**Background**

Builders of vacuum process tools clean chambers, strip resist and treat surfaces with radicals, because direct plasma damages the work. They need a remote microwave plasma source: a closed unit on a chamber port that breaks up process gas inside itself and lets only the radicals out. We expect to build 150 a year. We are a small vacuum-equipment firm that assembles and tests in house, with outside suppliers for machining, sheet metal, castings, forgings, mouldings, glass, ceramics, plating and electronics.

**Goals**

- At least 200 W absorbed by the discharge in the 2.4 to 2.5 GHz band, continuously, once set up for the customer's process.
- Gases: O2, N2, H2, Ar, NF3 and CF4, 20 to 500 sccm, 0.3 to 2.7 mbar.
- Unattended start in argon. With no discharge after 10 s, it shuts off and reports a fault.
- No microwave power while the case is open or a coolant is missing.
- Stray radiation below 5 mW/cm2 at 50 mm.
- The surface that faces the plasma wears, and must be replaceable without opening the case.
- Set-up access with the unit on its bracket and 150 mm free above it.

**Constraints**

- At most 340 x 210 x 135 mm over fittings, without hoses and plugs. At most 10 kg, for one person to lift.
- Chamber port: KF25, with up to 100 N across it from the pipework.
- Gas line: 1/4 inch face-seal nut, 9/16-18.
- Water: 10 mm hose, 3 l/min, 20 to 25 C, up to 4 bar. The tool's loop is copper and brass.
- Dry air: 8 mm hose, 150 l/min, up to 2 bar.
- Supply: 48 V DC, at most 600 W, and 24 V DC for control.
- Tool bracket underneath: four M6 screws on 130 x 160 mm.
- Room: 5 to 45 C.

**Design reasoning**

**Getting power into a gas that keeps changing**

The brief asks for 200 W in the gas and gives me 48 V and 600 W. A magnetron is the usual way to make 2.45 GHz, but it needs several kilovolts, which would have to be made from the 48 V, and it can't steer its frequency to follow a changing load. I choose a bought solid-state generator: 500 W in, 300 W out, with an isolator and frequency tracking. It draws 500 / 48 = 10.4 A, behind a 15 A fuse. Coaxial cable takes its output to the applicator.

The applicator is a round cavity, 70 mm across and 111 mm long between its end plates, with the discharge tube on its axis. Empty, its TE111 resonance is √(2.51² + 1.35²) = 2.85 GHz. The tube and its jacket pull that down, and the plasma shifts it again with gas and pressure, so a fixed coupling can't suit every process. I put a coaxial tee on the side of the cavity. Its line is a 6 mm rod in a 14 mm bore, 60 ln(14/6) = 51 ohm. The side branch ends in a threaded short that moves from 12 to 38 mm off the line, through the quarter wave of 31 mm, and a ring locks it. Inside the cavity the rod bends to lie along the tube, 1.5 mm clear of the jacket.

I don't count on the field in the unlit cavity to start the gas. A bought 3 kV igniter feeds an electrode 0.5 mm outside the tube at the gas inlet end. A phototransistor watches for the glow through a 3 mm hole in the cavity wall.

**The tube and what it touches**

Fluorine radicals etch quartz, so the tube is alumina: 25.4 mm outside, 2 mm wall, 239 mm long. It is extruded, fired and ground, since the seals run on its outside. The shoulders that hold it are 240 mm apart. If the tube is 230 K warmer than at assembly and the aluminium stays cold, it grows 239 x 8e-6 x 230 = 0.44 mm, and the 1 mm of play still covers that.

Each end is closed by a 316L gland with four M4 screws: the KF25 stub in front, the gas inlet behind. Both come off from outside the case. With both off, the tube is 3 mm proud of each collar and pushes out forwards. The glands seat metal to metal, so the grooves alone set the squeeze: (2.5 - 1.9) / 2.5 = 24% on the tube and (2 - 1.5) / 2 = 25% under the gland.

**Keeping the waves in**

A 24 mm bore cuts off at 7.3 GHz and would stop the field if it were empty. It isn't: the plasma is a conductor down its middle and makes it a coaxial line. So each end of the cavity gets two radial chokes. Filled with air, a quarter wave from the 32 mm bore would need a pocket at least 32 + 2 x 30.6 = 93 mm across and a block over 100 mm. Filled with quartz, it fits the same 70 mm as the cavity and an 80 mm block.

Cavity, choke plates and end flanges are 6061, milled. The cavity block weighs 0.8 kg that way and would weigh 2.3 kg in stainless steel. The joints bear on lands only 74 mm across and 0.3 mm high, inside the screws, so contact is made all round where the wall current crosses. Cavity, chokes and tuner are silver plated. The end flanges, which gas touches, are nickel plated.

The case is the second screen. A cover seam 235 mm long is far over half a wave, 61 mm, and would radiate. Flanges therefore lap under every cover edge and carry beryllium copper finger strips, and conductive foam closes the gaps round the outlet collar and the gas inlet.

**Two coolants, one plate**

Water round the tube would absorb the microwaves, so dry air cools it, in a 0.8 mm gap under a quartz jacket. The air carries 3 W/K at 150 l/min, so it would warm by 100 K if it took all 300 W.

Everything else drains into an 18 mm plate of 6061, on which the generator and both end flanges stand. The plate weighs about 1.6 kg. In copper it would be about 5.4 kg and the product over 12 kg. The tool's loop is copper and brass, and aluminium in it would corrode, so the water stays in one copper pipe, 10 x 1 mm, bonded into a groove. All 500 W warm 3 l/min by 500 / 209 = 2.4 K. The air runs through drilled passages in the same plate, up through the flange feet and back, with no hoses inside. Flow switches sit on both returns.

The plate is also the structure. The M6 bracket screws go into it and the outlet bolts to it through the flange, so port loads don't rely on the folded sheet. With 100 N at the KF face, 22.5 mm from the neck's root, the 27/24 mm neck sees 2250 / 726 = 3 MPa.

**A cover that two screws hold**

The case is 1.5 mm 304 sheet, laser cut and folded, which needs no tools of its own at 150 a year. A cover that slides off lengthwise would need 235 mm at one end, where the chamber or the hoses are. Mine lifts off. Six welded studs rest in slots that lean 20 degrees to the rear, so two flush screws lock the whole length. It comes off in 130 mm of travel at that lean: 122 mm up and 44 mm back.

A cover switch, a water switch, an air switch and a 75 C thermostat are wired in series. They feed the control board's enable circuit, the relay in the generator's 48 V line and the igniter. Any one that opens stops all three. Connectors, relay, switches and fittings are all bought.

**Putting it together**

The tuner goes on the cavity first. The antenna enters through the cavity's open end, and the stub, short and lock ring follow from above. Then come the chokes, the outlet flange, the jacket, the inlet flange, the tube and the glands, and a helium test while everything is in reach. The stack bolts to the plate, which already has its pipe and flow switches. This core drops into the chassis and slides forward until the collar is through the end panel. Generator, rear panel, cables, finger strips and cover finish it.

**Against the brief**

- Size: met, 302.5 x 188 x 122 mm over the glands and fittings, within 340 x 210 x 135 mm.
- Mass: met, 8.6 kg of 10 kg.
- Supply: met, 500 W of 600 W at 48 V, with control on 24 V.
- Port, gas, water, air and bracket connections: met, with KF25, 9/16-18, 10 and 8 mm hose fittings and four M6 on 130 x 160 mm. The water and air pressures are to be tested on each unit. The 100 N is met: 3 MPa in the neck, where 316L yields at 170 MPa, and, pushed upwards with the front foot holding alone, 100 x 65 / 19.5 = 333 N on two M4 screws, which even in the softest A2 grade yield at 2 x 8.78 x 210 = 3.7 kN.
- Tube change with the case closed: met, though the source must come off the port and the gas line off the inlet.
- Headroom: met, 122 mm of 150 mm.
- No power when open or uncooled: not met with the rear panel off, the rest to be tested. The chain breaks when the cover lifts or either flow drops, but no switch watches the rear panel. Before release, a second microswitch, which that panel holds closed, must join the chain and be tested.
- 200 W absorbed: to be tested. I estimate at least 75% of 300 W, 225 W, when tuned, but as little as 57% at the 20 mm setting it ships with. The customer has to tune it, in steps, with power and cover off.
- Gas and pressure range, start in argon, the 10 s shut-off and that only radicals get out: to be tested. I expect the time-out at about 5 s, so the control board's timer must be lengthened to 10 s.
- Stray radiation: to be tested on every unit.
- Continuous duty in a 45 C room, and running at 5 C: to be tested. I estimate 69 C at the cavity with the least flows, and the thermostat may open at 70 C. That margin is thin, so a heat-conducting pad must fill the 1.5 mm gap between cavity and plate.

The return air may reach 115 C, so its hose must be PFA. The air switch is rated for 120 C, and that 5 K margin has to be tested. The hose, its steel fitting and the brass end of the air switch, which stands 7 mm out of the rear panel, could burn a hand. Before release, all three need an insulating sleeve wherever they can be touched; how thick has to be tested. The model still lacks these sleeves, the cavity's pad and the rear panel's microswitch.

Two weak spots stay open. A narrow nickel-plated land in each collar meets the process gas, and the buyer has yet to say whether it may. The outlet's screw heads sit partly under the KF rim, and a 3 mm key passes the rim by only 0.3 mm, so the 44 mm screw circle must grow to 45 mm.

design.py (build123d, millimetres) builds the pieces and their assembly, and ends with product, the parts list, where each made piece names the folder of its shop programs. Part 1 of 2:

FILE: design.py
"""Remote microwave plasma source, 2.45 GHz, 300 W, with a KF25 outlet.

x runs from the outlet end panel to the rear, and y = 0 lies under the discharge tube.
"""
from math import copysign, cos, radians, sin, tan

from build123d import *


# Threads
PORT, WATER_PORT = 9.728, 13.157  # G1/8 and G1/4, ISO 228
SHORT_THREAD = 15
N_THREAD = 15.875  # N connector, 5/8-24 UNEF
GAS_THREAD = 14.29  # face seal 1/4, 9/16-18 UNF
FUSE_THREAD = 12.7  # panel fuse holder, 1/2-24 UNS
PITCH = {3: 0.5, 4: 0.7, 6: 1, 16: 1.5, SHORT_THREAD: 1, PORT: 0.907, WATER_PORT: 1.337,
         N_THREAD: 1.058, GAS_THREAD: 1.411, FUSE_THREAD: 1.058}
CORE = {3: 2.5, 4: 3.3, 6: 5, PORT: 8.8}
CLEAR = {3: 3.4, 4: 4.5, 6: 6.6}
TAP_DEPTH = {3: 8, 4: 10, 6: 10, PORT: 10}
DRILL_DEPTH = {3: 10, 4: 12.5, 6: 13.5, PORT: 13}
HEAD_D, HEAD_DEPTH = 8, 4.5  # counterbore for M4
SINK_HOLE, SINK_D = 4.2, 6.3  # countersink for M3, ISO 15065
MOUTH_D = 4.2  # clears the cone of such a screw under the sheet
CLINCH_HOLE = 4.2

# Enclosure
LENGTH, WIDTH, HEIGHT = 235, 188, 122
AXIS_Z = HEIGHT / 2
FAR = 55
NEAR = FAR - WIDTH
MID_Y = FAR - WIDTH / 2
SHEET, BEND_R, COVER_R = 1.5, 1.5, 2
FOLD = BEND_R + SHEET
SEAM = 0.5
INNER_W, INNER_H = WIDTH - 2 * (SHEET + SEAM), HEIGHT - SHEET - SEAM
FLAT_W = INNER_W - 2 * FOLD
COVER_FOOT, COLLAR_HOLE = 1, 55.5
SIDE_SCREW_X, SIDE_SCREW_Z = LENGTH - 18, HEIGHT - 15
REAR = LENGTH - SHEET

# Flanges lap under every edge of the cover and carry finger strips
LAP, WIDE_LAP, TRAY_H = 14, 25, 19
TRAY_START, TRAY_END = LAP + SEAM, LENGTH - WIDE_LAP - SEAM
STRIP_W, STRIP_H, STRIP_T, STRIP_ROW, LONG_STRIP, SHORT_STRIP = 6.4, 0.7, 0.1, 7, 176, 112
OUTLET_GASKET_BORE, INLET_GASKET_BORE, GASKET_W, GASKET_T = 56, 50, 6, 4

# Studs inside the cover sit in leaning slots, so its two screws lock it down all along
STUD_XS, STUD_Z, STUD_D, STUD_PLAY, SLOT_LEAN = (30, 95, 160), 13.5, 3, 0.3, 20

# Rear panel, places as (y, z)
PANEL_FOOT = 0.5
INLET_HOLE, AIR_HOLE, WATER_HOLE, LAMP_HOLE, PANEL_SCREW_HOLE = 54.5, 16.8, 21, 3.5, 5
KEY_FLAT, KEY_PLAY = 0.8, 0.2  # a flat keeps each socket and the fuse holder from turning
FUSE_AT, POWER_AT, CONTROL_AT, EARTH_AT = (-112, 42), (-84, 42), (-56, 42), (-122, 27)
BOARD_L, BOARD_W, BOARD_T, BOARD_HOLE = 80, 50, 1.6, 3.2
BOARD_Y, BOARD_Z, STANDOFF = -82, 86, 8
BOARD_SCREWS = [(x, y) for x in (-35.5, 35.5) for y in (-20.5, 20.5)]
BOARD_LAMPS = [(34, 6), (34, -6)]

# Outlet stub and collar
KF_D, KF_RIM, KF_TAPER, KF_RECESS, KF_RECESS_DEPTH = 40, 3, 15, 26.2, 2.5  # KF25, ISO 2861
NECK_D, OUTLET_BORE, OUTLET_L = 27, 24, 27.5
KF_BACK = OUTLET_L - KF_RIM - (KF_D - NECK_D) / 2 * tan(radians(KF_TAPER))
COLLAR_D, COLLAR_L, GLAND_T = 53, 13.5, 5
GLAND_PCD = 44
GLAND_SCREWS = [(GLAND_PCD / 2 * cos(radians(a)), GLAND_PCD / 2 * sin(radians(a))) for a in range(45, 360, 90)]
DOT_D, DOT_DEPTH, DOT_Z = 0.8, 0.4, 1.2
DOTS = [Rot(Z=a) * Pos(COLLAR_D / 2, 0, DOT_Z) * Rot(Y=90) for a in range(18, 73, 6)]
EDGE, FINE_EDGE = 0.3, 0.2  # edge breaks; the fine one beside seal faces and on the cover
NOSE_D, NOSE_L, TUBE_SOCKET = 29.1, 5, 8.5  # each gland's nose shuts a tube seal in

# Gas inlet: face seal 1/4 male, on a gland that stands through the rear panel
INLET_L, INLET_T, GAS_BORE, GAS_HEX = 42, 13, 4.6, 16
GAS_NOSE_D, GAS_NOSE_L, GAS_MALE_L = 12.2, 4.8, 15.7
GAS_RELIEF_D, GAS_RELIEF_L = 12.2, 3
OVER_HEX, HEX_BEVEL = 19, 1.8
BEAD_D, BEAD_H, BEAD_W = 7.85, 0.4, 2

# Applicator: a TE111 cavity with two quarter-wave radial chokes at each end
BLOCK, CAVITY_D, CAVITY_L = 80, 70, 114
SPIGOT_D, SPIGOT_L = CAVITY_D - 0.1, 1.5
LAND_D, LAND_H = 74, 0.3  # each joint bears on a narrow land, which carries the wall current all round
CHOKE_T, CHOKE_BORE = 11, 32
RING_D, RING_T = 69.6, 6
CHOKE_POCKET = RING_T + SPIGOT_L + 0.2
FLANGE_T, FLANGE_H, FLANGE_X, FLANGE_ROW, PILLAR_Y = 24, 83, 4, 7.5, 25
STACK_SCREWS = [(x, y) for x in (-34, 34) for y in (-22, 22)]
CAVITY_X = FLANGE_X + FLANGE_T + 2 * CHOKE_T + CAVITY_L / 2
COLLAR_FACE = FLANGE_T + COLLAR_L
TUBE_D, TUBE_WALL, TUBE_BORE, END_PLAY = 25.4, 2, 25.8, 1
TUBE_L = CAVITY_L + 2 * (2 * CHOKE_T + COLLAR_FACE - NOSE_L + TUBE_SOCKET) - END_PLAY
JACKET_D, JACKET_WALL, JACKET_BORE, JACKET_SEAT = 31, 2, 31.4, 9
JACKET_L = CAVITY_L + 2 * (2 * CHOKE_T + JACKET_SEAT) - END_PLAY
PLENUM_D, PLENUM_END, FUNNEL_D = 29, 15, 28.8

# Seal rooms, each for a squeeze of a fifth to a quarter
TUBE_SEAL_D, TUBE_SEAL_W, SEAL_MOUTH_D, SEAL_MOUTH_ANGLE = 29.2, 3.4, 30.2, 60
GLAND_SEAL_D, GLAND_SEAL_DEPTH = 35, 1.5
JACKET_SEAL_D, JACKET_SEAL_W, JACKET_SEAL_Z = 34.2, 3, 2
FOOT_SEAL_D, FOOT_SEAL_DEPTH = 10.2, 1.15
LEAD_IN, LEAD_IN_L = 0.5, 1.5  # on every tube end, for its seal

# Cold plate; it cools the generator and, through their feet, both end flanges
PLATE_TOP, FLANGE_TOP = AXIS_Z - FLANGE_H / 2, AXIS_Z + FLANGE_H / 2
PLATE_L, PLATE_W, PLATE_T = REAR - FLANGE_X, FLAT_W - 2, PLATE_TOP - SHEET
PLATE_NEAR, PLATE_FAR = MID_Y - PLATE_W / 2, MID_Y + PLATE_W / 2
FRONT_X = FLANGE_X + FLANGE_T / 2
BACK_X = 2 * CAVITY_X - FRONT_X
FOOT_HOLES = [(dx, y) for dx in (-FLANGE_ROW, FLANGE_ROW) for y in (-34, 34)]
FOOT_SCREWS = [(x + dx, y) for x in (FRONT_X, BACK_X) for dx, y in FOOT_HOLES]
UNDER_ROWS = (MID_Y - 80, MID_Y + 80)
FLOOR_SCREWS = [(x, y) for x in (30, 115, 200) for y in UNDER_ROWS]
MOUNT_HOLES = [(x, y) for x in (50, 180) for y in UNDER_ROWS]  # M6 for the tool's bracket
PANEL_SCREWS = (MID_Y - 82, -37, MID_Y + 82)
PILLAR_TOP, PILLAR_L = (FRONT_X, -PILLAR_Y, INNER_H), INNER_H - SHEET - FLANGE_TOP  # it ties the top of the end panel to the applicator

# Water stays in one copper pipe, bedded in a groove; the flow switches lie in a bay, on the two returns
PIPE_D, PIPE_WALL, PIPE_R, PIPE_DEPTH, BOND = 10, 1, 28, 5.5, 0.05
WATER_IN_Y, WATER_OUT_Y, AIR_OUT_Y, WATER_Z = -106, -80, -57, PLATE_TOP - PIPE_DEPTH
LOOP_X, JOG_X = 55, 96
JOG = WATER_IN_Y + 2 * PIPE_R - WATER_OUT_Y
BAY_X, BAY_Y, BAY_W, BAY_R, FLOW_SWITCH_L = 177, (WATER_OUT_Y + AIR_OUT_Y) / 2, 50, 5.5, 65
ADAPTER_L, ADAPTER_CUP, ADAPTER_HEX = 20, 8, 17
ADAPTERS = [(LENGTH, WATER_IN_Y), (BAY_X + 2, WATER_OUT_Y)]
PIPE_ENDS = [(x - ADAPTER_L + ADAPTER_CUP, y) for x, y in ADAPTERS]
DRAIN_D, DRAIN_AT = 5, (BAY_X + 4, WATER_OUT_Y)

# Air passages, drilled in the cold plate and the end flanges
AIR_D, AIR_Y, AIR_DEPTH = 5, 8, 32
GALLERY_Z, CROSS_X, OVERRUN = PLATE_TOP - PLATE_T / 2, BAY_X - 13, 3
GALLERIES = [  # mouth, way in, length
    ((REAR, AIR_Y), (-1, 0, 0), REAR - BACK_X + OVERRUN),  # in, to the inlet flange
    ((FLANGE_X, -AIR_Y), (1, 0, 0), CROSS_X - FLANGE_X + OVERRUN),  # back from the outlet flange
    ((CROSS_X, PLATE_FAR), (0, -1, 0), PLATE_FAR - AIR_OUT_Y + OVERRUN),  # across
    ((BAY_X, AIR_OUT_Y), (-1, 0, 0), BAY_X - CROSS_X + 2 * OVERRUN),  # out, through the flow switch
]
AIR_RISERS = [(FRONT_X, -AIR_Y), (BACK_X, AIR_Y)]
RISER_DEPTH = PLATE_T / 2 + 1

# Stub tuner, 50 ohm; places on the cavity are measured from the middle of a face
TUNER_W, TUNER_L, TUNER_DROP, TUNER_TOP, TEE_Z = 44, 39, 17, 48, 26
COAX_BORE, ROD_D = 14, 6
SIDE_ROW = 12
TUNER_SCREWS = [(x, y) for x in (-17, 17) for y in (-SIDE_ROW, SIDE_ROW)]
SPACER_D, SPACER_T, SPACER_PLAY = 16, 4, 0.1
SHORT_LEAST, SHORT_SET, SHORT_MOST = 12, 20, 38  # from the line's axis; set for the user's process, then locked
SHORT_T, SHORT_BORE, SHORT_TAP = 6, ROD_D + 0.3, TUNER_TOP - SHORT_LEAST + 2
CONTACT_COIL, CONTACT_GROOVE_D, CONTACT_GROOVE_W, CONTACT_GROOVE_Z = 1.6, 8.6, 1.85, 1
LOCK_T, LOCK_BORE, KEY_SLOT_W, KEY_SLOT_DEPTH = 4, 10, 2, 1.5
ANTENNA_START, ANTENNA_REACH, ANTENNA_R, ANTENNA_TIP = TUNER_L - 1, 20, 9, 21
FLAT_H, FLAT_L = 2, 8
STUB_L, STUB_TIP, STUB_RELIEF_D, STUB_RELIEF_L = TUNER_TOP - FLAT_H, 5, 2.3, 1.5
STUB_HEX, STUB_HEX_L = 5, 3
PIN_D, PIN_DEPTH, PIN_SPREAD, PIN_MOUTH = 3, 6, 0.08, 4.2
JACK_T, JACK_L, N_ENGAGED = 2, 18, 8
JACK_SCREWS = [(x, y) for x in (-9.15, 9.15) for y in (-9.15, 9.15)]  # four-hole N flange
ELBOW_H, ELBOW_REACH, N_PLUG_L = 23, 15, 33

# Detector and power relay on the side of the cavity, thermostat and igniter on its top
DETECTOR_X, SIGHT_D = 31, 3
HOLDER_W, HOLDER_L, HOLDER_T, HOLDER_R, HOLDER_BORE = 12, 34, 10, 2, 5.1
HOLDER_SCREWS = [(0, -SIDE_ROW), (0, SIDE_ROW)]
RELAY_X, RELAY_Y, RELAY_EARS, RELAY_H = 52, 9, (-21, 21), 28
RELAY_TABS = {"in": (7, -8), "out": (-7, -8), "1": (7, 8), "2": (-7, 8)}
SIDE_TAPS = [*TUNER_SCREWS, *[(DETECTOR_X, y) for _, y in HOLDER_SCREWS], *[(RELAY_X, RELAY_Y + y) for y in RELAY_EARS]]
TOP_ROW = 27
THERMOSTAT_AT, THERMOSTAT_D = (20, -TOP_ROW), 15
IGNITER_X, IGNITER_L, IGNITER_W, IGNITER_H, IGNITER_EARS, EAR_T = 10, 50, 26, 14, (-30, 30), 2
TOP_TAPS = [THERMOSTAT_AT, *[(IGNITER_X + x, TOP_ROW) for x in IGNITER_EARS]]
ELECTRODE_Z, ELECTRODE_DEPTH, ELECTRODE_GAP = 14.5, 30, 0.5  # upstream of the chokes, where the jacket has ended
SOCKET_L, FUSE_L, FUSE_SIDE_TAG = 10, 42, (0, 5.3, -36)

# Cover switch, on the tuner above its jack
SWITCH_Y, SWITCH_L, SWITCH_T = 35.5, 33, 10.3
SWITCH_HOLES = [(-11.1, -5.15), (11.1, 5.15)]  # miniature microswitch, DIN 41635 form A
SWITCH_SCREWS = [(x, SWITCH_Y + y) for x, y in SWITCH_HOLES]
LEVER_PIVOT, LEVER_REACH, ROLLER_D = (12, 11), 31, 4.8

GEN_X, GEN_Y, GEN_L, GEN_W, GEN_H = 85, -91, 140, 68, 22
GEN_HOLES = [(x, y) for x in (-65, -7, 51) for y in (-29, 29)]
GEN_SCREWS = [(GEN_X + x, GEN_Y + y) for x, y in GEN_HOLES]
GEN_JACK, GEN_JACK_L = (-50, -21), 10
GEN_POWER, GEN_POLE, GEN_SIGNAL = (46, -17, GEN_H + 6), 3.75, (53, 8, GEN_H + 7)
POWER_LEADS = {"1": (-3.5, 0), "3": (0, 3.5), "FE": (0, -3.5)}

BASE, FROM_LEFT = (Align.CENTER, Align.CENTER, Align.MIN), (Align.MIN, Align.CENTER)


def rod(d, start, end, mode=Mode.ADD):
    """A cylinder along z."""
    with Locations((0, 0, start)):
        Cylinder(d / 2, end - start, align=BASE, mode=mode)


def bore(d, start, end):
    rod(d, start, end, Mode.SUBTRACT)


def hexagon(flats, start, end, mode=Mode.ADD):
    with BuildSketch(Plane.XY.offset(start)) as section:
        RegularPolygon(flats / 2, 6, major_radius=False)
    extrude(section.sketch, end - start, mode=mode)


def holes(face, places, d, depth=None):
    with Locations(face), Locations(*places):
        Hole(d / 2, depth)


def tapped(face, places, size):
    holes(face, places, size, TAP_DEPTH[size])
    holes(face, places, CORE[size], DRILL_DEPTH[size])


def counterbored(face, places):
    holes(face, places, CLEAR[4])
    holes(face, places, HEAD_D, HEAD_DEPTH)


def countersunk(face, places):
    with Locations(face), Locations(*places):
        CounterSinkHole(SINK_HOLE / 2, SINK_D / 2, SHEET, 90)


def folded(plane, corners, radius, length):
    """Sheet whose middle plane runs through the corners, bent to an inside radius."""
    with BuildSketch(plane) as section:
        with BuildLine():
            FilletPolyline(*corners, radius=radius + SHEET / 2)
        trace(line_width=SHEET)
    extrude(section.sketch, length, dir=plane.z_dir)


def from_below(places, z=0):
    return [Location((x, y, z), (180, 0, 0)) for x, y in places]


def facing(way, x, y=0, z=AXIS_Z):
    """A frame whose z points along x, forward (-1) or to the rear (1), with its y up."""
    return Plane((x, y, z), x_dir=(0, way, 0), z_dir=(way, 0, 0)).location


def on_walls(x, z, inset=0):
    """The frames, z outward, of a place on the near wall and of its twin on the far one"""
    return [Location((x, MID_Y + s * (WIDTH / 2 - inset), z), (-90 * s, 0, 0)) for s in (-1, 1)]


def lap_channel(plane, reach, length):
    """A wall on the plane's y axis with a flange at each side, which reaches along its x."""
    near, far = (MID_Y + s * (INNER_W - SHEET) / 2 for s in (-1, 1))
    wall = copysign(SHEET / 2, reach)
    folded(plane, [(reach, near), (wall, near), (wall, far), (reach, far)], BEND_R, length)


def stud_slots():
    """As (x, z). The studs rest in their round ends."""
    with BuildSketch() as slots:
        for x in STUD_XS:
            end = Vector(x, STUD_Z + STUD_PLAY / 2)
            SlotCenterPoint(end + Vector(0, TRAY_H - STUD_Z).rotate(Axis.Z, -SLOT_LEAN), end, STUD_D + STUD_PLAY)
    return slots.sketch


def make_chassis():
    """A tray, with the outlet end panel folded up from it."""
    low, high = SHEET / 2, INNER_H - SHEET / 2
    with BuildPart() as chassis:
        folded(Plane.XZ.offset(-MID_Y - FLAT_W / 2), [(REAR, low), (low, low), (low, high), (WIDE_LAP, high)], BEND_R, FLAT_W)
        lap_channel(Plane.XY.offset(FOLD), LAP, INNER_H - 2 * FOLD)
        lap_channel(Plane.ZY.offset(-TRAY_END), TRAY_H, TRAY_END - TRAY_START)
        extrude(Plane.XZ * stud_slots(), WIDTH, both=True, mode=Mode.SUBTRACT)
        holes(Plane.YZ, [(0, AXIS_Z)], COLLAR_HOLE)
        holes(Plane.XY, MOUNT_HOLES, CLEAR[6])
        holes(Plane.XY, [DRAIN_AT], DRAIN_D)
        countersunk(Plane.XY, [*from_below(FLOOR_SCREWS), Pos(PILLAR_TOP)])
    return chassis.part


def make_cover():
    near, far, top = NEAR + SHEET / 2, FAR - SHEET / 2, HEIGHT - SHEET / 2
    with BuildPart() as cover:
        folded(Plane.YZ, [(near, COVER_FOOT), (near, top), (far, top), (far, COVER_FOOT)], COVER_R, LENGTH)
        rim = cover.faces().filter_by(Axis.X) + cover.faces().group_by(Axis.Z)[0]
        chamfer(rim.edges(), FINE_EDGE)
        countersunk(Plane.XY, on_walls(SIDE_SCREW_X, SIDE_SCREW_Z))
    return cover.part


def keyed(d):
    with BuildSketch() as section:
        Circle(d / 2)
        with Locations((0, -d / 2)):
            Rectangle(d, 2 * KEY_FLAT, mode=Mode.SUBTRACT)
    return section.sketch


def panel_openings():
    rounds = [  # diameter, places
        (INLET_HOLE, [(0, AXIS_Z)]),
        (WATER_HOLE, [(WATER_IN_Y, WATER_Z), (WATER_OUT_Y, WATER_Z)]),
        (AIR_HOLE, [(AIR_Y, GALLERY_Z), (AIR_OUT_Y, GALLERY_Z)]),
        (4, [EARTH_AT]),
        (PANEL_SCREW_HOLE, [(y, GALLERY_Z) for y in PANEL_SCREWS]),
        (CLINCH_HOLE, [(BOARD_Y - x, BOARD_Z + y) for x, y in BOARD_SCREWS]),
        (LAMP_HOLE, [(BOARD_Y - x, BOARD_Z + y) for x, y in BOARD_LAMPS]),
    ]
    with BuildSketch() as openings:
        for d, places in rounds:
            with Locations(*places):
                Circle(d / 2)
        for d, at in ((16, POWER_AT), (16, CONTROL_AT), (FUSE_THREAD, FUSE_AT)):
            add(Pos(at) * keyed(d + KEY_PLAY))
    return openings.sketch


def make_rear_panel():
    wall, high = -SHEET / 2, INNER_H - SHEET / 2
    with BuildPart() as panel:
        folded(Plane.XZ.offset(-MID_Y - FLAT_W / 2), [(wall, PANEL_FOOT), (wall, high), (-LAP, high)], BEND_R, FLAT_W)
        lap_channel(Plane.XY.offset(PANEL_FOOT), -WIDE_LAP, INNER_H - FOLD - PANEL_FOOT)
        extrude(Plane.YZ * panel_openings(), -SHEET, mode=Mode.SUBTRACT)
        holes(Plane.XZ, [(SIDE_SCREW_X - LENGTH, SIDE_SCREW_Z)], CLINCH_HOLE)
    return panel.part


def pipe_way():
    with BuildLine() as way:
        leg = Line(PIPE_ENDS[0], (LOOP_X, WATER_IN_Y))
        loop = JernArc(leg @ 1, leg % 1, PIPE_R, -180)
        FilletPolyline(loop @ 1, (JOG_X, WATER_OUT_Y + JOG), (JOG_X + JOG, WATER_OUT_Y), PIPE_ENDS[1], radius=PIPE_R)
    return way.wire()


PIPE_MOUTH = Plane(PIPE_ENDS[0], x_dir=(0, 1, 0), z_dir=(1, 0, 0))


def make_water_pipe():
    with BuildPart() as pipe:
        with BuildSketch(PIPE_MOUTH):
            Circle(PIPE_D / 2)
            Circle(PIPE_D / 2 - PIPE_WALL, mode=Mode.SUBTRACT)
        sweep(path=pipe_way())
    return pipe.part


def plate_outline():
    """Two notches hold the hexagons of the water adapters against the spanner."""
    with BuildSketch() as outline:
        with Locations((FLANGE_X, MID_Y)):
            Rectangle(PLATE_L, PLATE_W, align=FROM_LEFT)
        with Locations((BAY_X, BAY_Y)):
            RectangleRounded(PLATE_L, BAY_W, BAY_R, align=FROM_LEFT, mode=Mode.SUBTRACT)
        with Locations(*[(x - ADAPTER_L - OVERRUN, y) for x, y in ADAPTERS]):
            RectangleRounded(PLATE_L, ADAPTER_HEX + 0.2, BAY_R, align=FROM_LEFT, mode=Mode.SUBTRACT)
    return outline.sketch


def make_cold_plate():
    """Base, heat spreader and air manifold. Its top face is z = 0."""
    with BuildPart() as plate:
        extrude(plate_outline(), -PLATE_T)
        with BuildSketch(PIPE_MOUTH):
            SlotCenterToCenter(2 * PIPE_DEPTH, PIPE_D + 2 * BOND, rotation=90)
        sweep(path=pipe_way(), mode=Mode.SUBTRACT)
        for mouth, way, length in GALLERIES:
            face = Plane((*mouth, -PLATE_T / 2), z_dir=-Vector(way))
            holes(face, [(0, 0)], CORE[PORT], length)
            tapped(face, [(0, 0)], PORT)
        holes(Plane.XY, AIR_RISERS, AIR_D, RISER_DEPTH)
        holes(Plane.XY, AIR_RISERS, FOOT_SEAL_D, FOOT_SEAL_DEPTH)
        tapped(Plane.XY, GEN_SCREWS, 4)
        counterbored(Plane.XY, from_below(FOOT_SCREWS, -PLATE_T))
        tapped(Plane.XY, from_below(FLOOR_SCREWS, -PLATE_T), 3)
        with Locations(*from_below(FLOOR_SCREWS, -PLATE_T)):
            CounterSinkHole(3 / 2, MOUTH_D / 2, 1, 90)
        tapped(Plane.XY, from_below(MOUNT_HOLES, -PLATE_T), 6)
        tapped(Plane.YZ.offset(REAR), [(y, -PLATE_T / 2) for y in PANEL_SCREWS], 4)
    return plate.part


def make_cavity():
    side = Plane.XZ.offset(BLOCK / 2)
    with BuildPart() as cavity:
        with BuildSketch(Plane.YZ):
            Rectangle(BLOCK, BLOCK)
            Circle(CAVITY_D / 2, mode=Mode.SUBTRACT)
        extrude(amount=CAVITY_L / 2, both=True)
        for way in (-1, 1):
            tapped(facing(way, way * CAVITY_L / 2, z=0), STACK_SCREWS, 4)
        holes(side, [(0, 0)], COAX_BORE, BLOCK / 2)
        holes(side, [(DETECTOR_X, 0)], SIGHT_D, BLOCK / 2)
        tapped(side, SIDE_TAPS, 4)
        tapped(Plane.XY.offset(BLOCK / 2), TOP_TAPS, 4)
    return cavity.part


def stack_block(height, thickness):
    """A block with its contact land on z = 0 and its spigot below."""
    with Locations((0, 0, LAND_H)):
        Box(BLOCK, height, thickness - LAND_H, align=BASE)
    rod(LAND_D, 0, LAND_H)
    rod(SPIGOT_D, -SPIGOT_L, 0)


def make_choke_plate():
    with BuildPart() as plate:
        stack_block(BLOCK, CHOKE_T)
        bore(CAVITY_D, CHOKE_T - CHOKE_POCKET, CHOKE_T)
        Hole(CHOKE_BORE / 2)
        holes(Plane.XY, STACK_SCREWS, CLEAR[4])
    return plate.part


def make_end_flange():
    """Air enters off centre and swirls. The top port takes the igniter's electrode at the inlet, a plug at the outlet."""
    foot = Plane((0, -FLANGE_H / 2, FLANGE_T / 2), x_dir=(1, 0, 0), z_dir=(0, -1, 0))
    top = Plane.ZX.offset(FLANGE_H / 2)
    with BuildPart() as flange:
        stack_block(FLANGE_H, FLANGE_T)
        rod(COLLAR_D, FLANGE_T, COLLAR_FACE)
        Hole(TUBE_BORE / 2)
        bore(JACKET_BORE, -SPIGOT_L, JACKET_SEAT)
        bore(JACKET_SEAL_D, JACKET_SEAL_Z, JACKET_SEAL_Z + JACKET_SEAL_W)
        bore(PLENUM_D, JACKET_SEAT, PLENUM_END)
        with Locations(*from_below([(0, 0)], PLENUM_END)):
            CounterSinkHole(TUBE_BORE / 2, FUNNEL_D / 2, 1, SEAL_MOUTH_ANGLE)
        bore(TUBE_SEAL_D, COLLAR_FACE - NOSE_L - TUBE_SEAL_W, COLLAR_FACE)
        bore(GLAND_SEAL_D, COLLAR_FACE - GLAND_SEAL_DEPTH, COLLAR_FACE)
        with Locations((0, 0, COLLAR_FACE - GLAND_SEAL_DEPTH)):
            CounterSinkHole(TUBE_SEAL_D / 2, SEAL_MOUTH_D / 2, 1, SEAL_MOUTH_ANGLE)
        tapped(Plane.XY.offset(COLLAR_FACE), GLAND_SCREWS, 4)
        tapped(top, [(FLANGE_T / 2, PILLAR_Y)], 3)
        tapped(top, [(ELECTRODE_Z, 0)], PORT)
        holes(top, [(ELECTRODE_Z, 0)], CORE[PORT], ELECTRODE_DEPTH)
        counterbored(Plane.XY.offset(FLANGE_T), STACK_SCREWS)
        tapped(foot, [(y, dx) for dx, y in FOOT_HOLES], 4)
        holes(foot, [(AIR_Y, 0)], AIR_D, AIR_DEPTH)
    return flange.part


def sleeve(outside, inside, length):
    with BuildPart() as tube:
        rod(outside, 0, length)
        Hole(inside / 2)
    return tube.part


def tapered_side(r, length):
    return [(r - LEAD_IN, 0), (r, LEAD_IN_L), (r, length - LEAD_IN_L), (r - LEAD_IN, length)]


def tapered_wall(outside, wall, length):
    """A tube with a lead-in at each end."""
    r = outside / 2
    with BuildPart() as tube:
        with BuildSketch(Plane.XZ):
            Polygon((r - wall, 0), *tapered_side(r, length), (r - wall, length), align=None)
        revolve(axis=Axis.Z)
    return tube.part


def make_choke_ring():
    return sleeve(RING_D, CHOKE_BORE, RING_T)


def make_cooling_jacket():
    return tapered_wall(JACKET_D, JACKET_WALL, JACKET_L)


def make_discharge_tube():
    return tapered_wall(TUBE_D, TUBE_WALL, TUBE_L)


def gland(thickness):
    """The base of the inlet and of the outlet. It seats on a collar at z = 0."""
    with BuildPart() as base:
        rod(COLLAR_D, 0, thickness)
        chamfer(base.edges().filter_by(GeomType.CIRCLE), EDGE)
        rod(NOSE_D, -NOSE_L, 0)
        chamfer(base.edges().sort_by(Axis.Z)[0], EDGE)
        bore(TUBE_BORE, -NOSE_L, TUBE_SOCKET - NOSE_L)
        holes(Plane.XY, GLAND_SCREWS, CLEAR[4])
    return base.part


def make_outlet_stub():
    with BuildPart() as stub:
        add(gland(GLAND_T))
        with BuildSketch(Plane.XZ):
            Polygon((0, GLAND_T), (NECK_D / 2, GLAND_T), (NECK_D / 2, KF_BACK), (KF_D / 2, OUTLET_L - KF_RIM),
                    (KF_D / 2, OUTLET_L), (0, OUTLET_L), align=None)
        revolve(axis=Axis.Z)
        Hole(OUTLET_BORE / 2)
        bore(KF_RECESS, OUTLET_L - KF_RECESS_DEPTH, OUTLET_L)
        *_, rim_back, recess_floor, seal_face = stub.edges().filter_by(GeomType.CIRCLE).group_by(Axis.Z)
        chamfer([*rim_back, recess_floor.sort_by(SortBy.RADIUS)[0], *seal_face], FINE_EDGE)
        holes(Plane.XY, DOTS, DOT_D, DOT_DEPTH)
    return stub.part


def make_gas_inlet():
    shoulder, face = INLET_L - GAS_MALE_L, INLET_L - BEAD_H
    with BuildPart() as inlet:
        rod(OVER_HEX, INLET_T, shoulder)
        chamfer(inlet.edges().sort_by(Axis.Z)[-1], HEX_BEVEL)
        hexagon(GAS_HEX, INLET_T, shoulder, Mode.INTERSECT)
        rod(GAS_THREAD, shoulder + GAS_RELIEF_L, INLET_L - GAS_NOSE_L)
        chamfer(inlet.edges().sort_by(Axis.Z)[-1], 1)
        rod(GAS_NOSE_D, INLET_L - GAS_NOSE_L, face)
        chamfer(inlet.edges().sort_by(Axis.Z)[-1], FINE_EDGE)
        rod(GAS_RELIEF_D, shoulder, shoulder + GAS_RELIEF_L)
        add(gland(INLET_T))
        with BuildSketch(Plane.XZ):
            with BuildLine():
                bead = ThreePointArc(((BEAD_D - BEAD_W) / 2, face), (BEAD_D / 2, INLET_L), ((BEAD_D + BEAD_W) / 2, face))
                Line(bead @ 1, bead @ 0)
            make_face()
        revolve(axis=Axis.Z)
        Hole(GAS_BORE / 2)
    return inlet.part


def make_tuner_body():
    """A coaxial tee: the line runs along z from the cavity to the jack, the stub along y."""
    top = Plane((0, TUNER_TOP, TEE_Z), x_dir=(1, 0, 0), z_dir=(0, 1, 0))
    with BuildPart() as body:
        with Locations((0, -TUNER_DROP)):
            Box(TUNER_W, TUNER_DROP + TUNER_TOP, TUNER_L, align=(Align.CENTER, Align.MIN, Align.MIN))
        Hole(COAX_BORE / 2)
        bore(SPACER_D, 0, SPACER_T)
        holes(top, [(0, 0)], COAX_BORE, TUNER_TOP)
        holes(top, [(0, 0)], SHORT_THREAD, SHORT_TAP)
        holes(Plane.XY, TUNER_SCREWS, CLEAR[4])
        tapped(Plane.XY.offset(TUNER_L), JACK_SCREWS + SWITCH_SCREWS, 3)
    return body.part


def slotted_ring(inside, thickness):
    rod(SHORT_THREAD, 0, thickness)
    chamfer(edges().filter_by(GeomType.CIRCLE), 2 * EDGE)
    Hole(inside / 2)
    with Locations((0, 0, thickness)):
        Box(SHORT_THREAD, KEY_SLOT_W, 2 * KEY_SLOT_DEPTH, mode=Mode.SUBTRACT)


def make_tuning_short():
    """It screws along the stub's bore; the spring in its groove slides on the stub."""
    with BuildPart() as short:
        slotted_ring(SHORT_BORE, SHORT_T)
        bore(CONTACT_GROOVE_D, CONTACT_GROOVE_Z, CONTACT_GROOVE_Z + CONTACT_GROOVE_W)
    return short.part


def make_lock_ring():
    with BuildPart() as ring:
        slotted_ring(LOCK_BORE, LOCK_T)
    return ring.part


def make_tuning_stub():
    with BuildPart() as stub:
        rod(3, -STUB_TIP, -STUB_RELIEF_L)
        chamfer(stub.edges().sort_by(Axis.Z)[0], EDGE)
        rod(STUB_RELIEF_D, -STUB_RELIEF_L, 0)
        rod(ROD_D, 0, STUB_L - STUB_HEX_L)
        hexagon(STUB_HEX, STUB_L - STUB_HEX_L, STUB_L)
    return stub.part


def make_antenna():
    """In the tuner's frame; the tip lies along the tube."""
    with BuildPart() as antenna:
        with BuildLine(Plane.XZ):
            FilletPolyline((0, ANTENNA_START), (0, -ANTENNA_REACH), (-ANTENNA_TIP, -ANTENNA_REACH), radius=ANTENNA_R)
        with BuildSketch(Plane.XY.offset(ANTENNA_START)):
            Circle(ROD_D / 2)
        sweep()
        with Locations(Plane((0, FLAT_H, TEE_Z), x_dir=(1, 0, 0), z_dir=(0, 1, 0))):
            Box(ROD_D, FLAT_L, ROD_D, align=BASE, mode=Mode.SUBTRACT)
            Hole(3 / 2)
        with Locations((0, 0, ANTENNA_START)):
            CounterSinkHole(PIN_D / 2, PIN_MOUTH / 2, PIN_DEPTH, 90)
    return antenna.part


def make_antenna_spacer():
    return sleeve(SPACER_D - SPACER_PLAY, ROD_D + SPACER_PLAY, SPACER_T - SPACER_PLAY)


def make_detector_holder():
    with BuildPart() as holder:
        with BuildSketch():
            RectangleRounded(HOLDER_W, HOLDER_L, HOLDER_R)
        extrude(amount=HOLDER_T)
        Hole(HOLDER_BORE / 2)
        holes(Plane.XY, HOLDER_SCREWS, CLEAR[4])
    return holder.part


def make_control_board():
    with BuildPart() as board:
        Box(BOARD_L, BOARD_W, BOARD_T, align=BASE)
        holes(Plane.XY, BOARD_SCREWS, BOARD_HOLE)
    return board.part


# Bought parts

def make_cap_screw(d, length):
    head, key = {3: (5.5, 2.5), 4: (7, 3)}[d]
    with BuildPart() as screw:
        rod(head, 0, d)
        chamfer(screw.edges().sort_by(Axis.Z)[-1], d / 10)
        rod(d, -length, 0)
        hexagon(key, 0.45 * d, d, Mode.SUBTRACT)
    return screw.part


def make_flush_screw(length):
    with BuildPart() as screw:
        Cone(1.5, SINK_D / 2, SINK_D / 2 - 1.5, align=(Align.CENTER, Align.CENTER, Align.MAX))
        rod(5.5, -length, 0, Mode.INTERSECT)
        rod(3, -length, 0)
        hexagon(2, -1.2, 0, Mode.SUBTRACT)
    return screw.part


def make_clinch_nut():
    with BuildPart() as nut:
        rod(6.3, 0, 1.5)
        rod(CLINCH_HOLE, -0.9, 0)
        Hole(1.5)
    return nut.part


def make_nut(d, flats, height):
    with BuildPart() as nut:
        hexagon(flats, 0, height)
        Hole(d / 2)
    return nut.part


def make_earth_stud():
    with BuildPart() as stud:
        rod(4, 0, 12)
    return stud.part


def make_o_ring(inside, cord):
    with BuildPart() as ring:
        Torus((inside + cord) / 2, cord / 2)
    return ring.part


def make_gasket(inside):
    return sleeve(inside + 2 * GASKET_W, inside, GASKET_T)


def make_contact_ring():
    # Drawn as a plain ring, 0.3 into the stub
    with BuildPart() as ring:
        Torus((CONTACT_GROOVE_D - CONTACT_COIL) / 2, CONTACT_COIL / 2)
        Box(CONTACT_GROOVE_D, 0.5, 2 * CONTACT_COIL, align=(*FROM_LEFT, Align.CENTER), mode=Mode.SUBTRACT)
    return ring.part


def make_port_plug():
    # Its taper thread is drawn parallel
    with BuildPart() as plug:
        rod(PORT, -8, 0)
        hexagon(5, -4, 0, Mode.SUBTRACT)
    return plug.part


def make_fitting(port, hose):
    with BuildPart() as fitting:
        rod(port, -6, 0)
        rod(hose + 7, 0, 16)
        rod(hose + 2, 16, 18)
        rod(hose + 5, 18, 19.5)
        bore(hose, 3, 19.5)
        hexagon(hose - 2, -6, 3, Mode.SUBTRACT)
    return fitting.part


def make_water_adapter():
    with BuildPart() as adapter:
        rod(PIPE_D + 3, -ADAPTER_L, 0)
        hexagon(ADAPTER_HEX, ADAPTER_CUP - ADAPTER_L, 0)
        Hole(PIPE_D / 2 - PIPE_WALL)
        bore(PIPE_D + 0.1, -ADAPTER_L, ADAPTER_CUP - ADAPTER_L)
        bore(WATER_PORT, -10, 0)
    return adapter.part


def make_weld_stud():
    neck = SEAM + SHEET + STUD_PLAY / 2
    with BuildPart() as stud:
        rod(5.5, -0.3, 0)
        rod(STUD_D, -neck, 0)
        rod(5, -neck - 1, -neck)
    return stud.part


def make_pillar():
    with BuildPart() as pillar:
        hexagon(5.5, -PILLAR_L, 0)
        rod(3, -PILLAR_L - 6, 0)
        CounterSinkHole(3 / 2, 3.6 / 2, 8, 90)
    return pillar.part


def make_finger_strip(length):
    # Drawn 0.2 into the cover, and without the slits between its fingers
    with BuildPart() as strip:
        with BuildSketch(Plane.YZ):
            with BuildLine():
                top = ThreePointArc((-STRIP_W / 2, STRIP_T), (0, STRIP_H), (STRIP_W / 2, STRIP_T))
                under = ThreePointArc((-STRIP_W / 2, 0), (0, STRIP_H - STRIP_T), (STRIP_W / 2, 0))
                Line(top @ 0, under @ 0)
                Line(top @ 1, under @ 1)
            make_face()
            Rectangle(STRIP_W / 2, STRIP_T, align=Align.MIN)
        extrude(amount=length / 2, both=True)
    return strip.part


def n_barrel(start, mouth):
    """The threaded end of an N jack, IEC 61169-16, with its centre contact."""
    rod(N_THREAD, start, mouth)
    bore(8.1, mouth - 9.1, mouth)
    rod(PIN_D, start, mouth - 4)


def make_n_jack():
    with BuildPart() as jack:
        Box(25.4, 25.4, JACK_T, align=BASE)
        n_barrel(JACK_T, JACK_L)
        rod(PIN_D + PIN_SPREAD, -PIN_DEPTH, 0)
        Box(0.5, ROD_D, PIN_DEPTH, align=(Align.CENTER, Align.CENTER, Align.MAX), mode=Mode.SUBTRACT)
        holes(Plane.XY, JACK_SCREWS, 3.2)
    return jack.part


def make_n_plug():
    with BuildPart() as plug:
        rod(20, 0, 16)
        rod(12, 16, N_PLUG_L)
        bore(N_THREAD, 0, N_ENGAGED)
    return plug.part


def make_n_elbow():
    with BuildPart() as plug:
        rod(20, 0, ELBOW_H - 7)
        bore(N_THREAD, 0, N_ENGAGED)
        with Locations(Location((0, 0, ELBOW_H), (0, 90, 0))):
            Box(14, 14, 14)
            rod(9, 0, ELBOW_REACH)
    return plug.part


def make_generator():
    with BuildPart() as module:
        Box(GEN_L, GEN_W, GEN_H, align=BASE)
        counterbored(Plane.XY.offset(GEN_H), GEN_HOLES)
        with Locations(GEN_JACK):
            n_barrel(GEN_H, GEN_H + GEN_JACK_L)
        with Locations(GEN_POWER):
            Box(12, 16, 12, align=(Align.MAX, Align.CENTER, Align.CENTER))
        with Locations(GEN_SIGNAL):
            Box(6, 15, 7, align=(Align.CENTER, Align.CENTER, Align.MAX))
    return module.part


def make_cover_switch():
    with BuildPart() as switch:
        Box(SWITCH_L, 16, SWITCH_T, align=BASE)
        with Locations(LEVER_PIVOT):
            Box(6, 6, SWITCH_T, align=BASE)
        with Locations((*LEVER_PIVOT, SWITCH_T / 2)):
            Box(6, 6, 5, mode=Mode.SUBTRACT)
            Cylinder(0.95, 5)
        holes(Plane.XY, SWITCH_HOLES, 3.1)
    return switch.part


def make_switch_lever():
    """Drawn with its roller held down by the cover."""
    roller = (-LEVER_REACH, HEIGHT - SHEET - AXIS_Z - ROLLER_D / 2 - SWITCH_Y - LEVER_PIVOT[1])
    with BuildPart() as lever:
        with BuildSketch():
            SlotCenterPoint((roller[0] / 2, roller[1] / 2), roller, 1)
            Circle(2)
            with Locations(roller):
                Circle(ROLLER_D / 2)
        extrude(amount=2.4, both=True)
        Hole(1)
    return lever.part


def make_flow_switch(port, d, flats, way):
    # Its piston, spring and reed contact are left out
    with BuildPart() as switch:
        rod(port, -7, 0)
        rod(d, 0, FLOW_SWITCH_L - 7)
        hexagon(flats, FLOW_SWITCH_L - 7, FLOW_SWITCH_L)
        Hole(way / 2)
        bore(port, FLOW_SWITCH_L - 10, FLOW_SWITCH_L)
    return switch.part


def make_power_relay():
    with BuildPart() as relay:
        Box(28, 52, EAR_T, align=BASE)
        Box(28, 30, RELAY_H, align=BASE)
        holes(Plane.XY, [(0, y) for y in RELAY_EARS], CLEAR[4])
        with Locations((0, 0, RELAY_H)), Locations(*RELAY_TABS.values()):
            Box(6.3, 0.8, 9, align=BASE)
    return relay.part


def make_igniter():
    with BuildPart() as igniter:
        Box(IGNITER_L + 20, 12, EAR_T, align=BASE)
        Box(IGNITER_L, IGNITER_W, IGNITER_H, align=BASE)
        holes(Plane.XY, [(x, 0) for x in IGNITER_EARS], CLEAR[4])
    return igniter.part


def make_electrode():
    reach = (FLANGE_H - TUBE_D) / 2 - ELECTRODE_GAP
    with BuildPart() as electrode:
        rod(3, -reach, 0)
        rod(7, 1 - reach, 0)
        rod(PORT, -8, 0)
        hexagon(14, 0, 4)
        rod(12, 4, 15)
    return electrode.part


def make_thermostat():
    with BuildPart() as thermostat:
        rod(4, -6, 0)
        hexagon(16, 0, 3)
        rod(THERMOSTAT_D, 3, 10)
    return thermostat.part


def make_dome(d, height):
    with BuildPart() as dome:
        rod(d, 1, height)
        fillet(dome.edges().sort_by(Axis.Z)[-1], d / 2 - 0.15)
        rod(d + 0.8, 0, 1)
        Box(3, 0.5, 4, align=(Align.CENTER, Align.CENTER, Align.MAX))
    return dome.part


def make_panel_socket(pins):
    with BuildPart() as socket:
        extrude(keyed(16), -SOCKET_L)
        hexagon(18, 0, 4)
        rod(12, 4, 15)
        bore(10, 6, 15)
        with PolarLocations(3, pins):
            rod(1, 6, 13)
    return socket.part


def make_fuse_holder():
    with BuildPart() as holder:
        rod(6, -FUSE_L, -30)
        rod(11, -30, -12)
        extrude(keyed(FUSE_THREAD), -12)
        rod(17, 0, 3)
        rod(15, 3, 14)
        with Locations(FUSE_SIDE_TAG):
            Box(4.8, 0.6, 10, align=BASE)
    return holder.part


def copies(name, count, first=1):
    return [f"{name}-{i}" for i in range(first, first + count)]


def put(names, way, travel):
    return {"put": [names] if isinstance(names, str) else names, "from": way, "travel": travel}


def point(frame, *place):
    return list((frame * Pos(*place)).position)


def thread(male, d, start, end, at=(0, 0)):
    return {"male": male, "d": d, "pitch": PITCH[d], "from": [*at, start], "to": [*at, end]}


def made(folder, material, finish, **more):
    return {"folder": folder, "material": material, "finish": finish, **more}


def unit(name, material, finish, grams, *threads):
    return {"bought": name, "material": material, "finish": finish, "grams": grams, "threads": list(threads)}

if __name__ == "__main__":
    ends = [facing(way, CAVITY_X + way * CAVITY_L / 2) for way in (-1, 1)]
    chokes = [end * Pos(Z=i * CHOKE_T) for end in ends for i in range(2)]
    flanges = [end * Pos(Z=2 * CHOKE_T) for end in ends]
    collars = [flange * Pos(Z=COLLAR_FACE) for flange in flanges]
    side = Location((CAVITY_X, -BLOCK / 2, AXIS_Z), (90, 0, 0))
    roof = Pos(CAVITY_X, 0, AXIS_Z + BLOCK / 2)
    tee = Pos(CAVITY_X, -BLOCK / 2 - TEE_Z, AXIS_Z)
    jack = side * Pos(Z=TUNER_L)
    detector = side * Pos(X=DETECTOR_X)
    relay = side * Pos(RELAY_X, RELAY_Y)
    thermostat, igniter = roof * Pos(*THERMOSTAT_AT), roof * Pos(IGNITER_X, TOP_ROW)
    top_ports = [Pos(point(flange, 0, FLANGE_H / 2, ELECTRODE_Z)) for flange in flanges]
    spark_return = Pos(BACK_X, PILLAR_Y, FLANGE_TOP)
    switch = jack * Pos(Y=SWITCH_Y)
    pivot = switch * Pos(*LEVER_PIVOT, SWITCH_T / 2)
    cover_screws = on_walls(SIDE_SCREW_X, SIDE_SCREW_Z)
    generator = Pos(GEN_X, GEN_Y, PLATE_TOP)
    terminals, power, fuse = generator * Pos(*GEN_POWER), facing(1, LENGTH, *POWER_AT), facing(1, LENGTH, *FUSE_AT)
    n_plug = generator * Pos(*GEN_JACK, GEN_H + GEN_JACK_L - N_ENGAGED)
    n_elbow = jack * Pos(Z=JACK_L - N_ENGAGED) * Rot(Z=90)
    board = facing(-1, LENGTH - STANDOFF, BOARD_Y, BOARD_Z)
    water_in, water_out = (facing(1, *at, WATER_Z) * Rot(Z=90) for at in ADAPTERS)
    air_in, *blind_ports, air_out = (Plane((*mouth, GALLERY_Z), z_dir=-Vector(way)).location for mouth, way, _ in GALLERIES)
    long_strips = [*[Pos(x, MID_Y, INNER_H) * Rot(Z=90) for x in (STRIP_ROW, LENGTH - STRIP_ROW)],
                   *on_walls((TRAY_START + TRAY_END) / 2, STRIP_ROW, SHEET + SEAM)]
    short_strips = [place * Rot(Z=90) for x in (STRIP_ROW, LENGTH - STRIP_ROW) for place in on_walls(x, INNER_H / 2, SHEET + SEAM)]
    end_flange, choke_plate = make_end_flange(), make_choke_plate()

    assembly = Compound(children=[
        Location() * make_chassis(),  # Chassis-1
        Location() * make_cover(),  # Cover-1
        Pos(X=LENGTH) * make_rear_panel(),  # Rear panel-1
        Pos(Z=PLATE_TOP) * make_cold_plate(),  # Cold plate-1
        Pos(Z=WATER_Z) * make_water_pipe(),  # Water pipe-1
        Pos(CAVITY_X, 0, AXIS_Z) * make_cavity(),  # Cavity-1
        *[place * choke_plate for place in chokes],  # Choke plate
        *[place * Pos(Z=CHOKE_T - CHOKE_POCKET) * make_choke_ring() for place in chokes],  # Choke ring
        *[place * end_flange for place in flanges],  # End flange
        facing(1, CAVITY_X - JACKET_L / 2) * make_cooling_jacket(),  # Cooling jacket-1
        facing(1, CAVITY_X - TUBE_L / 2) * make_discharge_tube(),  # Discharge tube-1
        collars[0] * make_outlet_stub(),  # Outlet stub-1
        collars[1] * make_gas_inlet(),  # Gas inlet-1
        side * make_tuner_body(),  # Tuner body-1
        side * make_antenna(),  # Antenna-1
        side * make_antenna_spacer(),  # Antenna spacer-1
        tee * Pos(Z=FLAT_H) * make_tuning_stub(),  # Tuning stub-1
        tee * Pos(Z=SHORT_SET) * make_tuning_short(),  # Tuning short-1
        tee * Pos(Z=SHORT_SET + SHORT_T) * make_lock_ring(),  # Lock ring-1
        detector * make_detector_holder(),  # Detector holder-1
        board * make_control_board(),  # Control board-1
        generator * make_generator(),  # Generator-1
        jack * make_n_jack(),  # N jack-1
        n_plug * make_n_plug(),  # N plug-1
        n_elbow * make_n_elbow(),  # N elbow-1
        tee * Pos(Z=SHORT_SET + CONTACT_GROOVE_Z + CONTACT_GROOVE_W / 2) * make_contact_ring(),  # Contact ring-1
        relay * make_power_relay(),  # Power relay-1
        igniter * make_igniter(),  # Igniter-1
        top_ports[1] * make_electrode(),  # Electrode-1
        detector * Pos(Z=HOLDER_T + 1) * Rot(X=180) * make_dome(5, 8.6),
        switch * make_cover_switch(),  # Cover switch-1
        pivot * make_switch_lever(),  # Switch lever-1
        thermostat * make_thermostat(),  # Thermostat-1
        water_out * make_flow_switch(WATER_PORT, 20, 17, 8),  # Water switch-1
        air_out * make_flow_switch(PORT, 16, 14, 6),  # Air switch-1
        board * Pos(*BOARD_LAMPS[0], -4) * Rot(X=180) * make_dome(3, 5.16),  # Power lamp-1
        board * Pos(*BOARD_LAMPS[1], -4) * Rot(X=180) * make_dome(3, 5.16),  # Plasma lamp-1
        power * make_panel_socket(5),  # Power socket-1
        facing(1, LENGTH, *CONTROL_AT) * make_panel_socket(8),  # Control socket-1
        *[facing(-1, REAR, *at) * make_nut(16, 19, 3) for at in (POWER_AT, CONTROL_AT)],  # Socket nut
        fuse * make_fuse_holder(),  # Fuse holder-1
        facing(-1, REAR, *FUSE_AT) * make_nut(FUSE_THREAD, 16, 3),  # Fuse nut-1
        facing(-1, LENGTH, *EARTH_AT) * make_earth_stud(),  # Earth stud-1
        facing(-1, REAR - 0.8, *EARTH_AT) * make_nut(4, 7, 5),  # Earth nut-1
        *[place * make_water_adapter() for place in (water_in, water_out)],  # Water adapter
        *[place * make_fitting(WATER_PORT, 10) for place in (water_in, water_out * Pos(Z=FLOW_SWITCH_L))],  # Water fitting
        *[place * make_fitting(PORT, 8) for place in (air_in, air_out * Pos(Z=FLOW_SWITCH_L))],  # Air fitting
        *[place * make_port_plug() for place in (top_ports[0], *blind_ports)],  # Port plug
        *[place * make_finger_strip(LONG_STRIP) for place in long_strips],  # Long finger strip
        *[place * make_finger_strip(SHORT_STRIP) for place in short_strips],  # Short finger strip
        facing(-1, (SHEET + FLANGE_X + GASKET_T) / 2) * make_gasket(OUTLET_GASKET_BORE),  # Outlet gasket-1
        facing(-1, REAR) * make_gasket(INLET_GASKET_BORE),  # Inlet gasket-1
        *[place * Pos(Z=-NOSE_L - TUBE_SEAL_W / 2) * make_o_ring(25, 2.5) for place in collars],  # Tube seal
        *[place * Pos(Z=-GLAND_SEAL_DEPTH / 2) * make_o_ring(30, 2) for place in collars],  # Gland seal
        *[place * Pos(Z=JACKET_SEAL_Z + JACKET_SEAL_W / 2) * make_o_ring(30.5, 2) for place in flanges],  # Jacket seal
        *[Pos(x, y, PLATE_TOP - FOOT_SEAL_DEPTH / 2) * make_o_ring(7, 1.5) for x, y in AIR_RISERS],  # Foot seal
        *[collars[0] * Pos(x, y, GLAND_T) * make_cap_screw(4, 12) for x, y in GLAND_SCREWS],  # Gland screw
        *[collars[1] * Pos(x, y, INLET_T) * make_cap_screw(4, 20) for x, y in GLAND_SCREWS],  # Inlet screw
        *[place * Pos(x, y, FLANGE_T - HEAD_DEPTH) * make_cap_screw(4, 50) for place in flanges for x, y in STACK_SCREWS],  # Stack screw
        *[place * make_cap_screw(4, 20) for place in from_below(FOOT_SCREWS, SHEET + HEAD_DEPTH)],  # Foot screw
        *[generator * Pos(x, y, GEN_H - HEAD_DEPTH) * make_cap_screw(4, 25) for x, y in GEN_HOLES],  # Generator screw
        *[jack * Pos(x, y) * make_cap_screw(4, 45) for x, y in TUNER_SCREWS],  # Tuner screw
        *[jack * Pos(x, y, JACK_T) * make_cap_screw(3, 8) for x, y in JACK_SCREWS],  # Connector screw
        *[detector * Pos(x, y, HOLDER_T) * make_cap_screw(4, 16) for x, y in HOLDER_SCREWS],  # Holder screw
        *[switch * Pos(x, y, SWITCH_T) * make_cap_screw(3, 16) for x, y in SWITCH_HOLES],  # Switch screw
        *[relay * Pos(0, y, EAR_T) * make_cap_screw(4, 8) for y in RELAY_EARS],  # Relay screw
        *[igniter * Pos(x, 0, EAR_T) * make_cap_screw(4, 8) for x in IGNITER_EARS],  # Igniter screw
        spark_return * Pos(Z=0.8) * make_cap_screw(3, 6),  # Return screw-1
        *[facing(1, LENGTH, y, GALLERY_Z) * make_cap_screw(4, 10) for y in PANEL_SCREWS],  # Panel screw
        *[board * Pos(x, y, -STANDOFF) * sleeve(CLINCH_HOLE, 3, STANDOFF) for x, y in BOARD_SCREWS],  # Standoff
        *[board * Pos(x, y, BOARD_T) * make_cap_screw(3, 6) for x, y in BOARD_SCREWS],  # Board screw
        *[place * Rot(X=180) * make_clinch_nut() for place in on_walls(SIDE_SCREW_X, SIDE_SCREW_Z, 2 * SHEET + SEAM)],  # Clinch nut
        *[place * make_weld_stud() for x in STUD_XS for place in on_walls(x, STUD_Z, SHEET)],  # Weld stud
        Pos(PILLAR_TOP) * Pos(Z=-SHEET) * make_pillar(),  # Pillar-1
        Pos(PILLAR_TOP) * make_flush_screw(6),  # Pillar screw-1
        *[place * make_flush_screw(8) for place in from_below(FLOOR_SCREWS)],  # Floor screw
        *[place * make_flush_screw(6) for place in cover_screws],  # Cover screw
    ])

    FRONT, BACK, NEARSIDE, FARSIDE, UP, DOWN = [-1, 0, 0], [1, 0, 0], [0, -1, 0], [0, 1, 0], [0, 0, 1], [0, 0, -1]
    MICROSWITCH = "roller lever microswitch 30 V 1 A, gold contacts, spring return, with leads"
    HARD_CLINCH = {"material": "stainless steel 420", "finish": "stainless steel"}  # hardened as sold, for clinching into 304
    SCREW_OUT = 13 * 360
    LIFT = [sin(radians(SLOT_LEAN)), 0, cos(radians(SLOT_LEAN))]
    unscrewed = {f"screw {i}": SCREW_OUT for i in (1, 2)}
    unlocked = (SHORT_MOST - SHORT_SET) * 360
    strips, studs = copies("Long finger strip", 4) + copies("Short finger strip", 4), copies("Weld stud", 6)

    def flush_screw(length):
        return unit(f"countersunk screw ISO 14581 M3x{length} A2", "stainless steel 304", "stainless steel", 0.5, thread(True, 3, -1.65, -length))

    def finger_strip(length):
        name = f"low-profile no-snag EMI finger strip 6.4 x {length}, 1.5 high when free, self-adhesive"
        return {**unit(name, "beryllium copper", "nickel", 1), "flexible": True}

    def flow_switch(name, port, grams):
        return unit(f"in-line piston flow switch {name}, reed contact 1 A, 120 C, with leads and seal", "brass", "nickel", grams,
                    thread(True, port, 0, -7), thread(False, port, FLOW_SWITCH_L, FLOW_SWITCH_L - 10))

    def relay_tab(name):
        return {"on": "Power relay-1", "by": "spade 6.3", "at": point(relay, *RELAY_TABS[name], RELAY_H + 2), "out": NEARSIDE}

    def unit_lead(name, ref, nets, at, out, *way, by="lead", amps=0.2):
        """Two wires from a sensor or the igniter to its own plug on the board."""
        return {"name": name, "after": "Panel screw-1",
                "ends": {"board": {"board": "Control board-1", "ref": ref, "keyed": "marker sleeve"},
                         "unit": {"on": f"{name}-1", "by": by, "at": at, "out": out, "pitch": 2.5}},
                "runs": [["unit", *way, "board"]],
                "wires": [[net, f"unit.{pin}", f"board.{pin}", f"AWG24 {colour}", amps]
                          for pin, net, colour in zip((1, 2), nets, ("brown", "white"))]}

    def signal_wires(far_end, nets):
        colours = {"GND": "black", "+24V": "red", "SET": "white", "REFLECTED": "grey", "LIT": "blue", "RF_RETURN": "orange",
                   "READY": "brown", "FAULT": "orange"}
        return [[net, f"board.{pin}", f"{far_end}.{pin}", f"AWG24 {colours.get(net, 'yellow')}", 0.05] for pin, net in enumerate(nets, 1)]

    product = {
        "name": "Remote microwave plasma source",
        "yearly": 150,
        "pieces": {
            "Chassis": made("chassis", "stainless steel 304", "brushed stainless steel"),
            "Cover": made("cover", "stainless steel 304", "brushed stainless steel"),
            "Rear panel": made("rear_panel", "stainless steel 304", "brushed stainless steel"),
            "Cold plate": made("cold_plate", "aluminium 6061-T6", "nickel"),
            "Water pipe": made("water_pipe", "copper", "copper"),
            "Cavity": made("cavity", "aluminium 6061-T6", "silver"),
            "Choke plate": made("choke_plate", "aluminium 6061-T6", "silver"),
            "Choke ring": made("choke_ring", "quartz glass", "clear"),
            "End flange": made("end_flange", "aluminium 6061-T6", "nickel"),
            "Cooling jacket": made("cooling_jacket", "quartz glass", "clear"),
            "Discharge tube": made("discharge_tube", "ceramic Al2O3", "white ceramic"),
            "Outlet stub": made("outlet_stub", "stainless steel 316L", "polished stainless steel"),
            "Gas inlet": made("gas_inlet", "stainless steel 316L", "polished stainless steel",
                              threads=[thread(True, GAS_THREAD, INLET_L - GAS_NOSE_L, INLET_L - GAS_MALE_L + GAS_RELIEF_L)]),
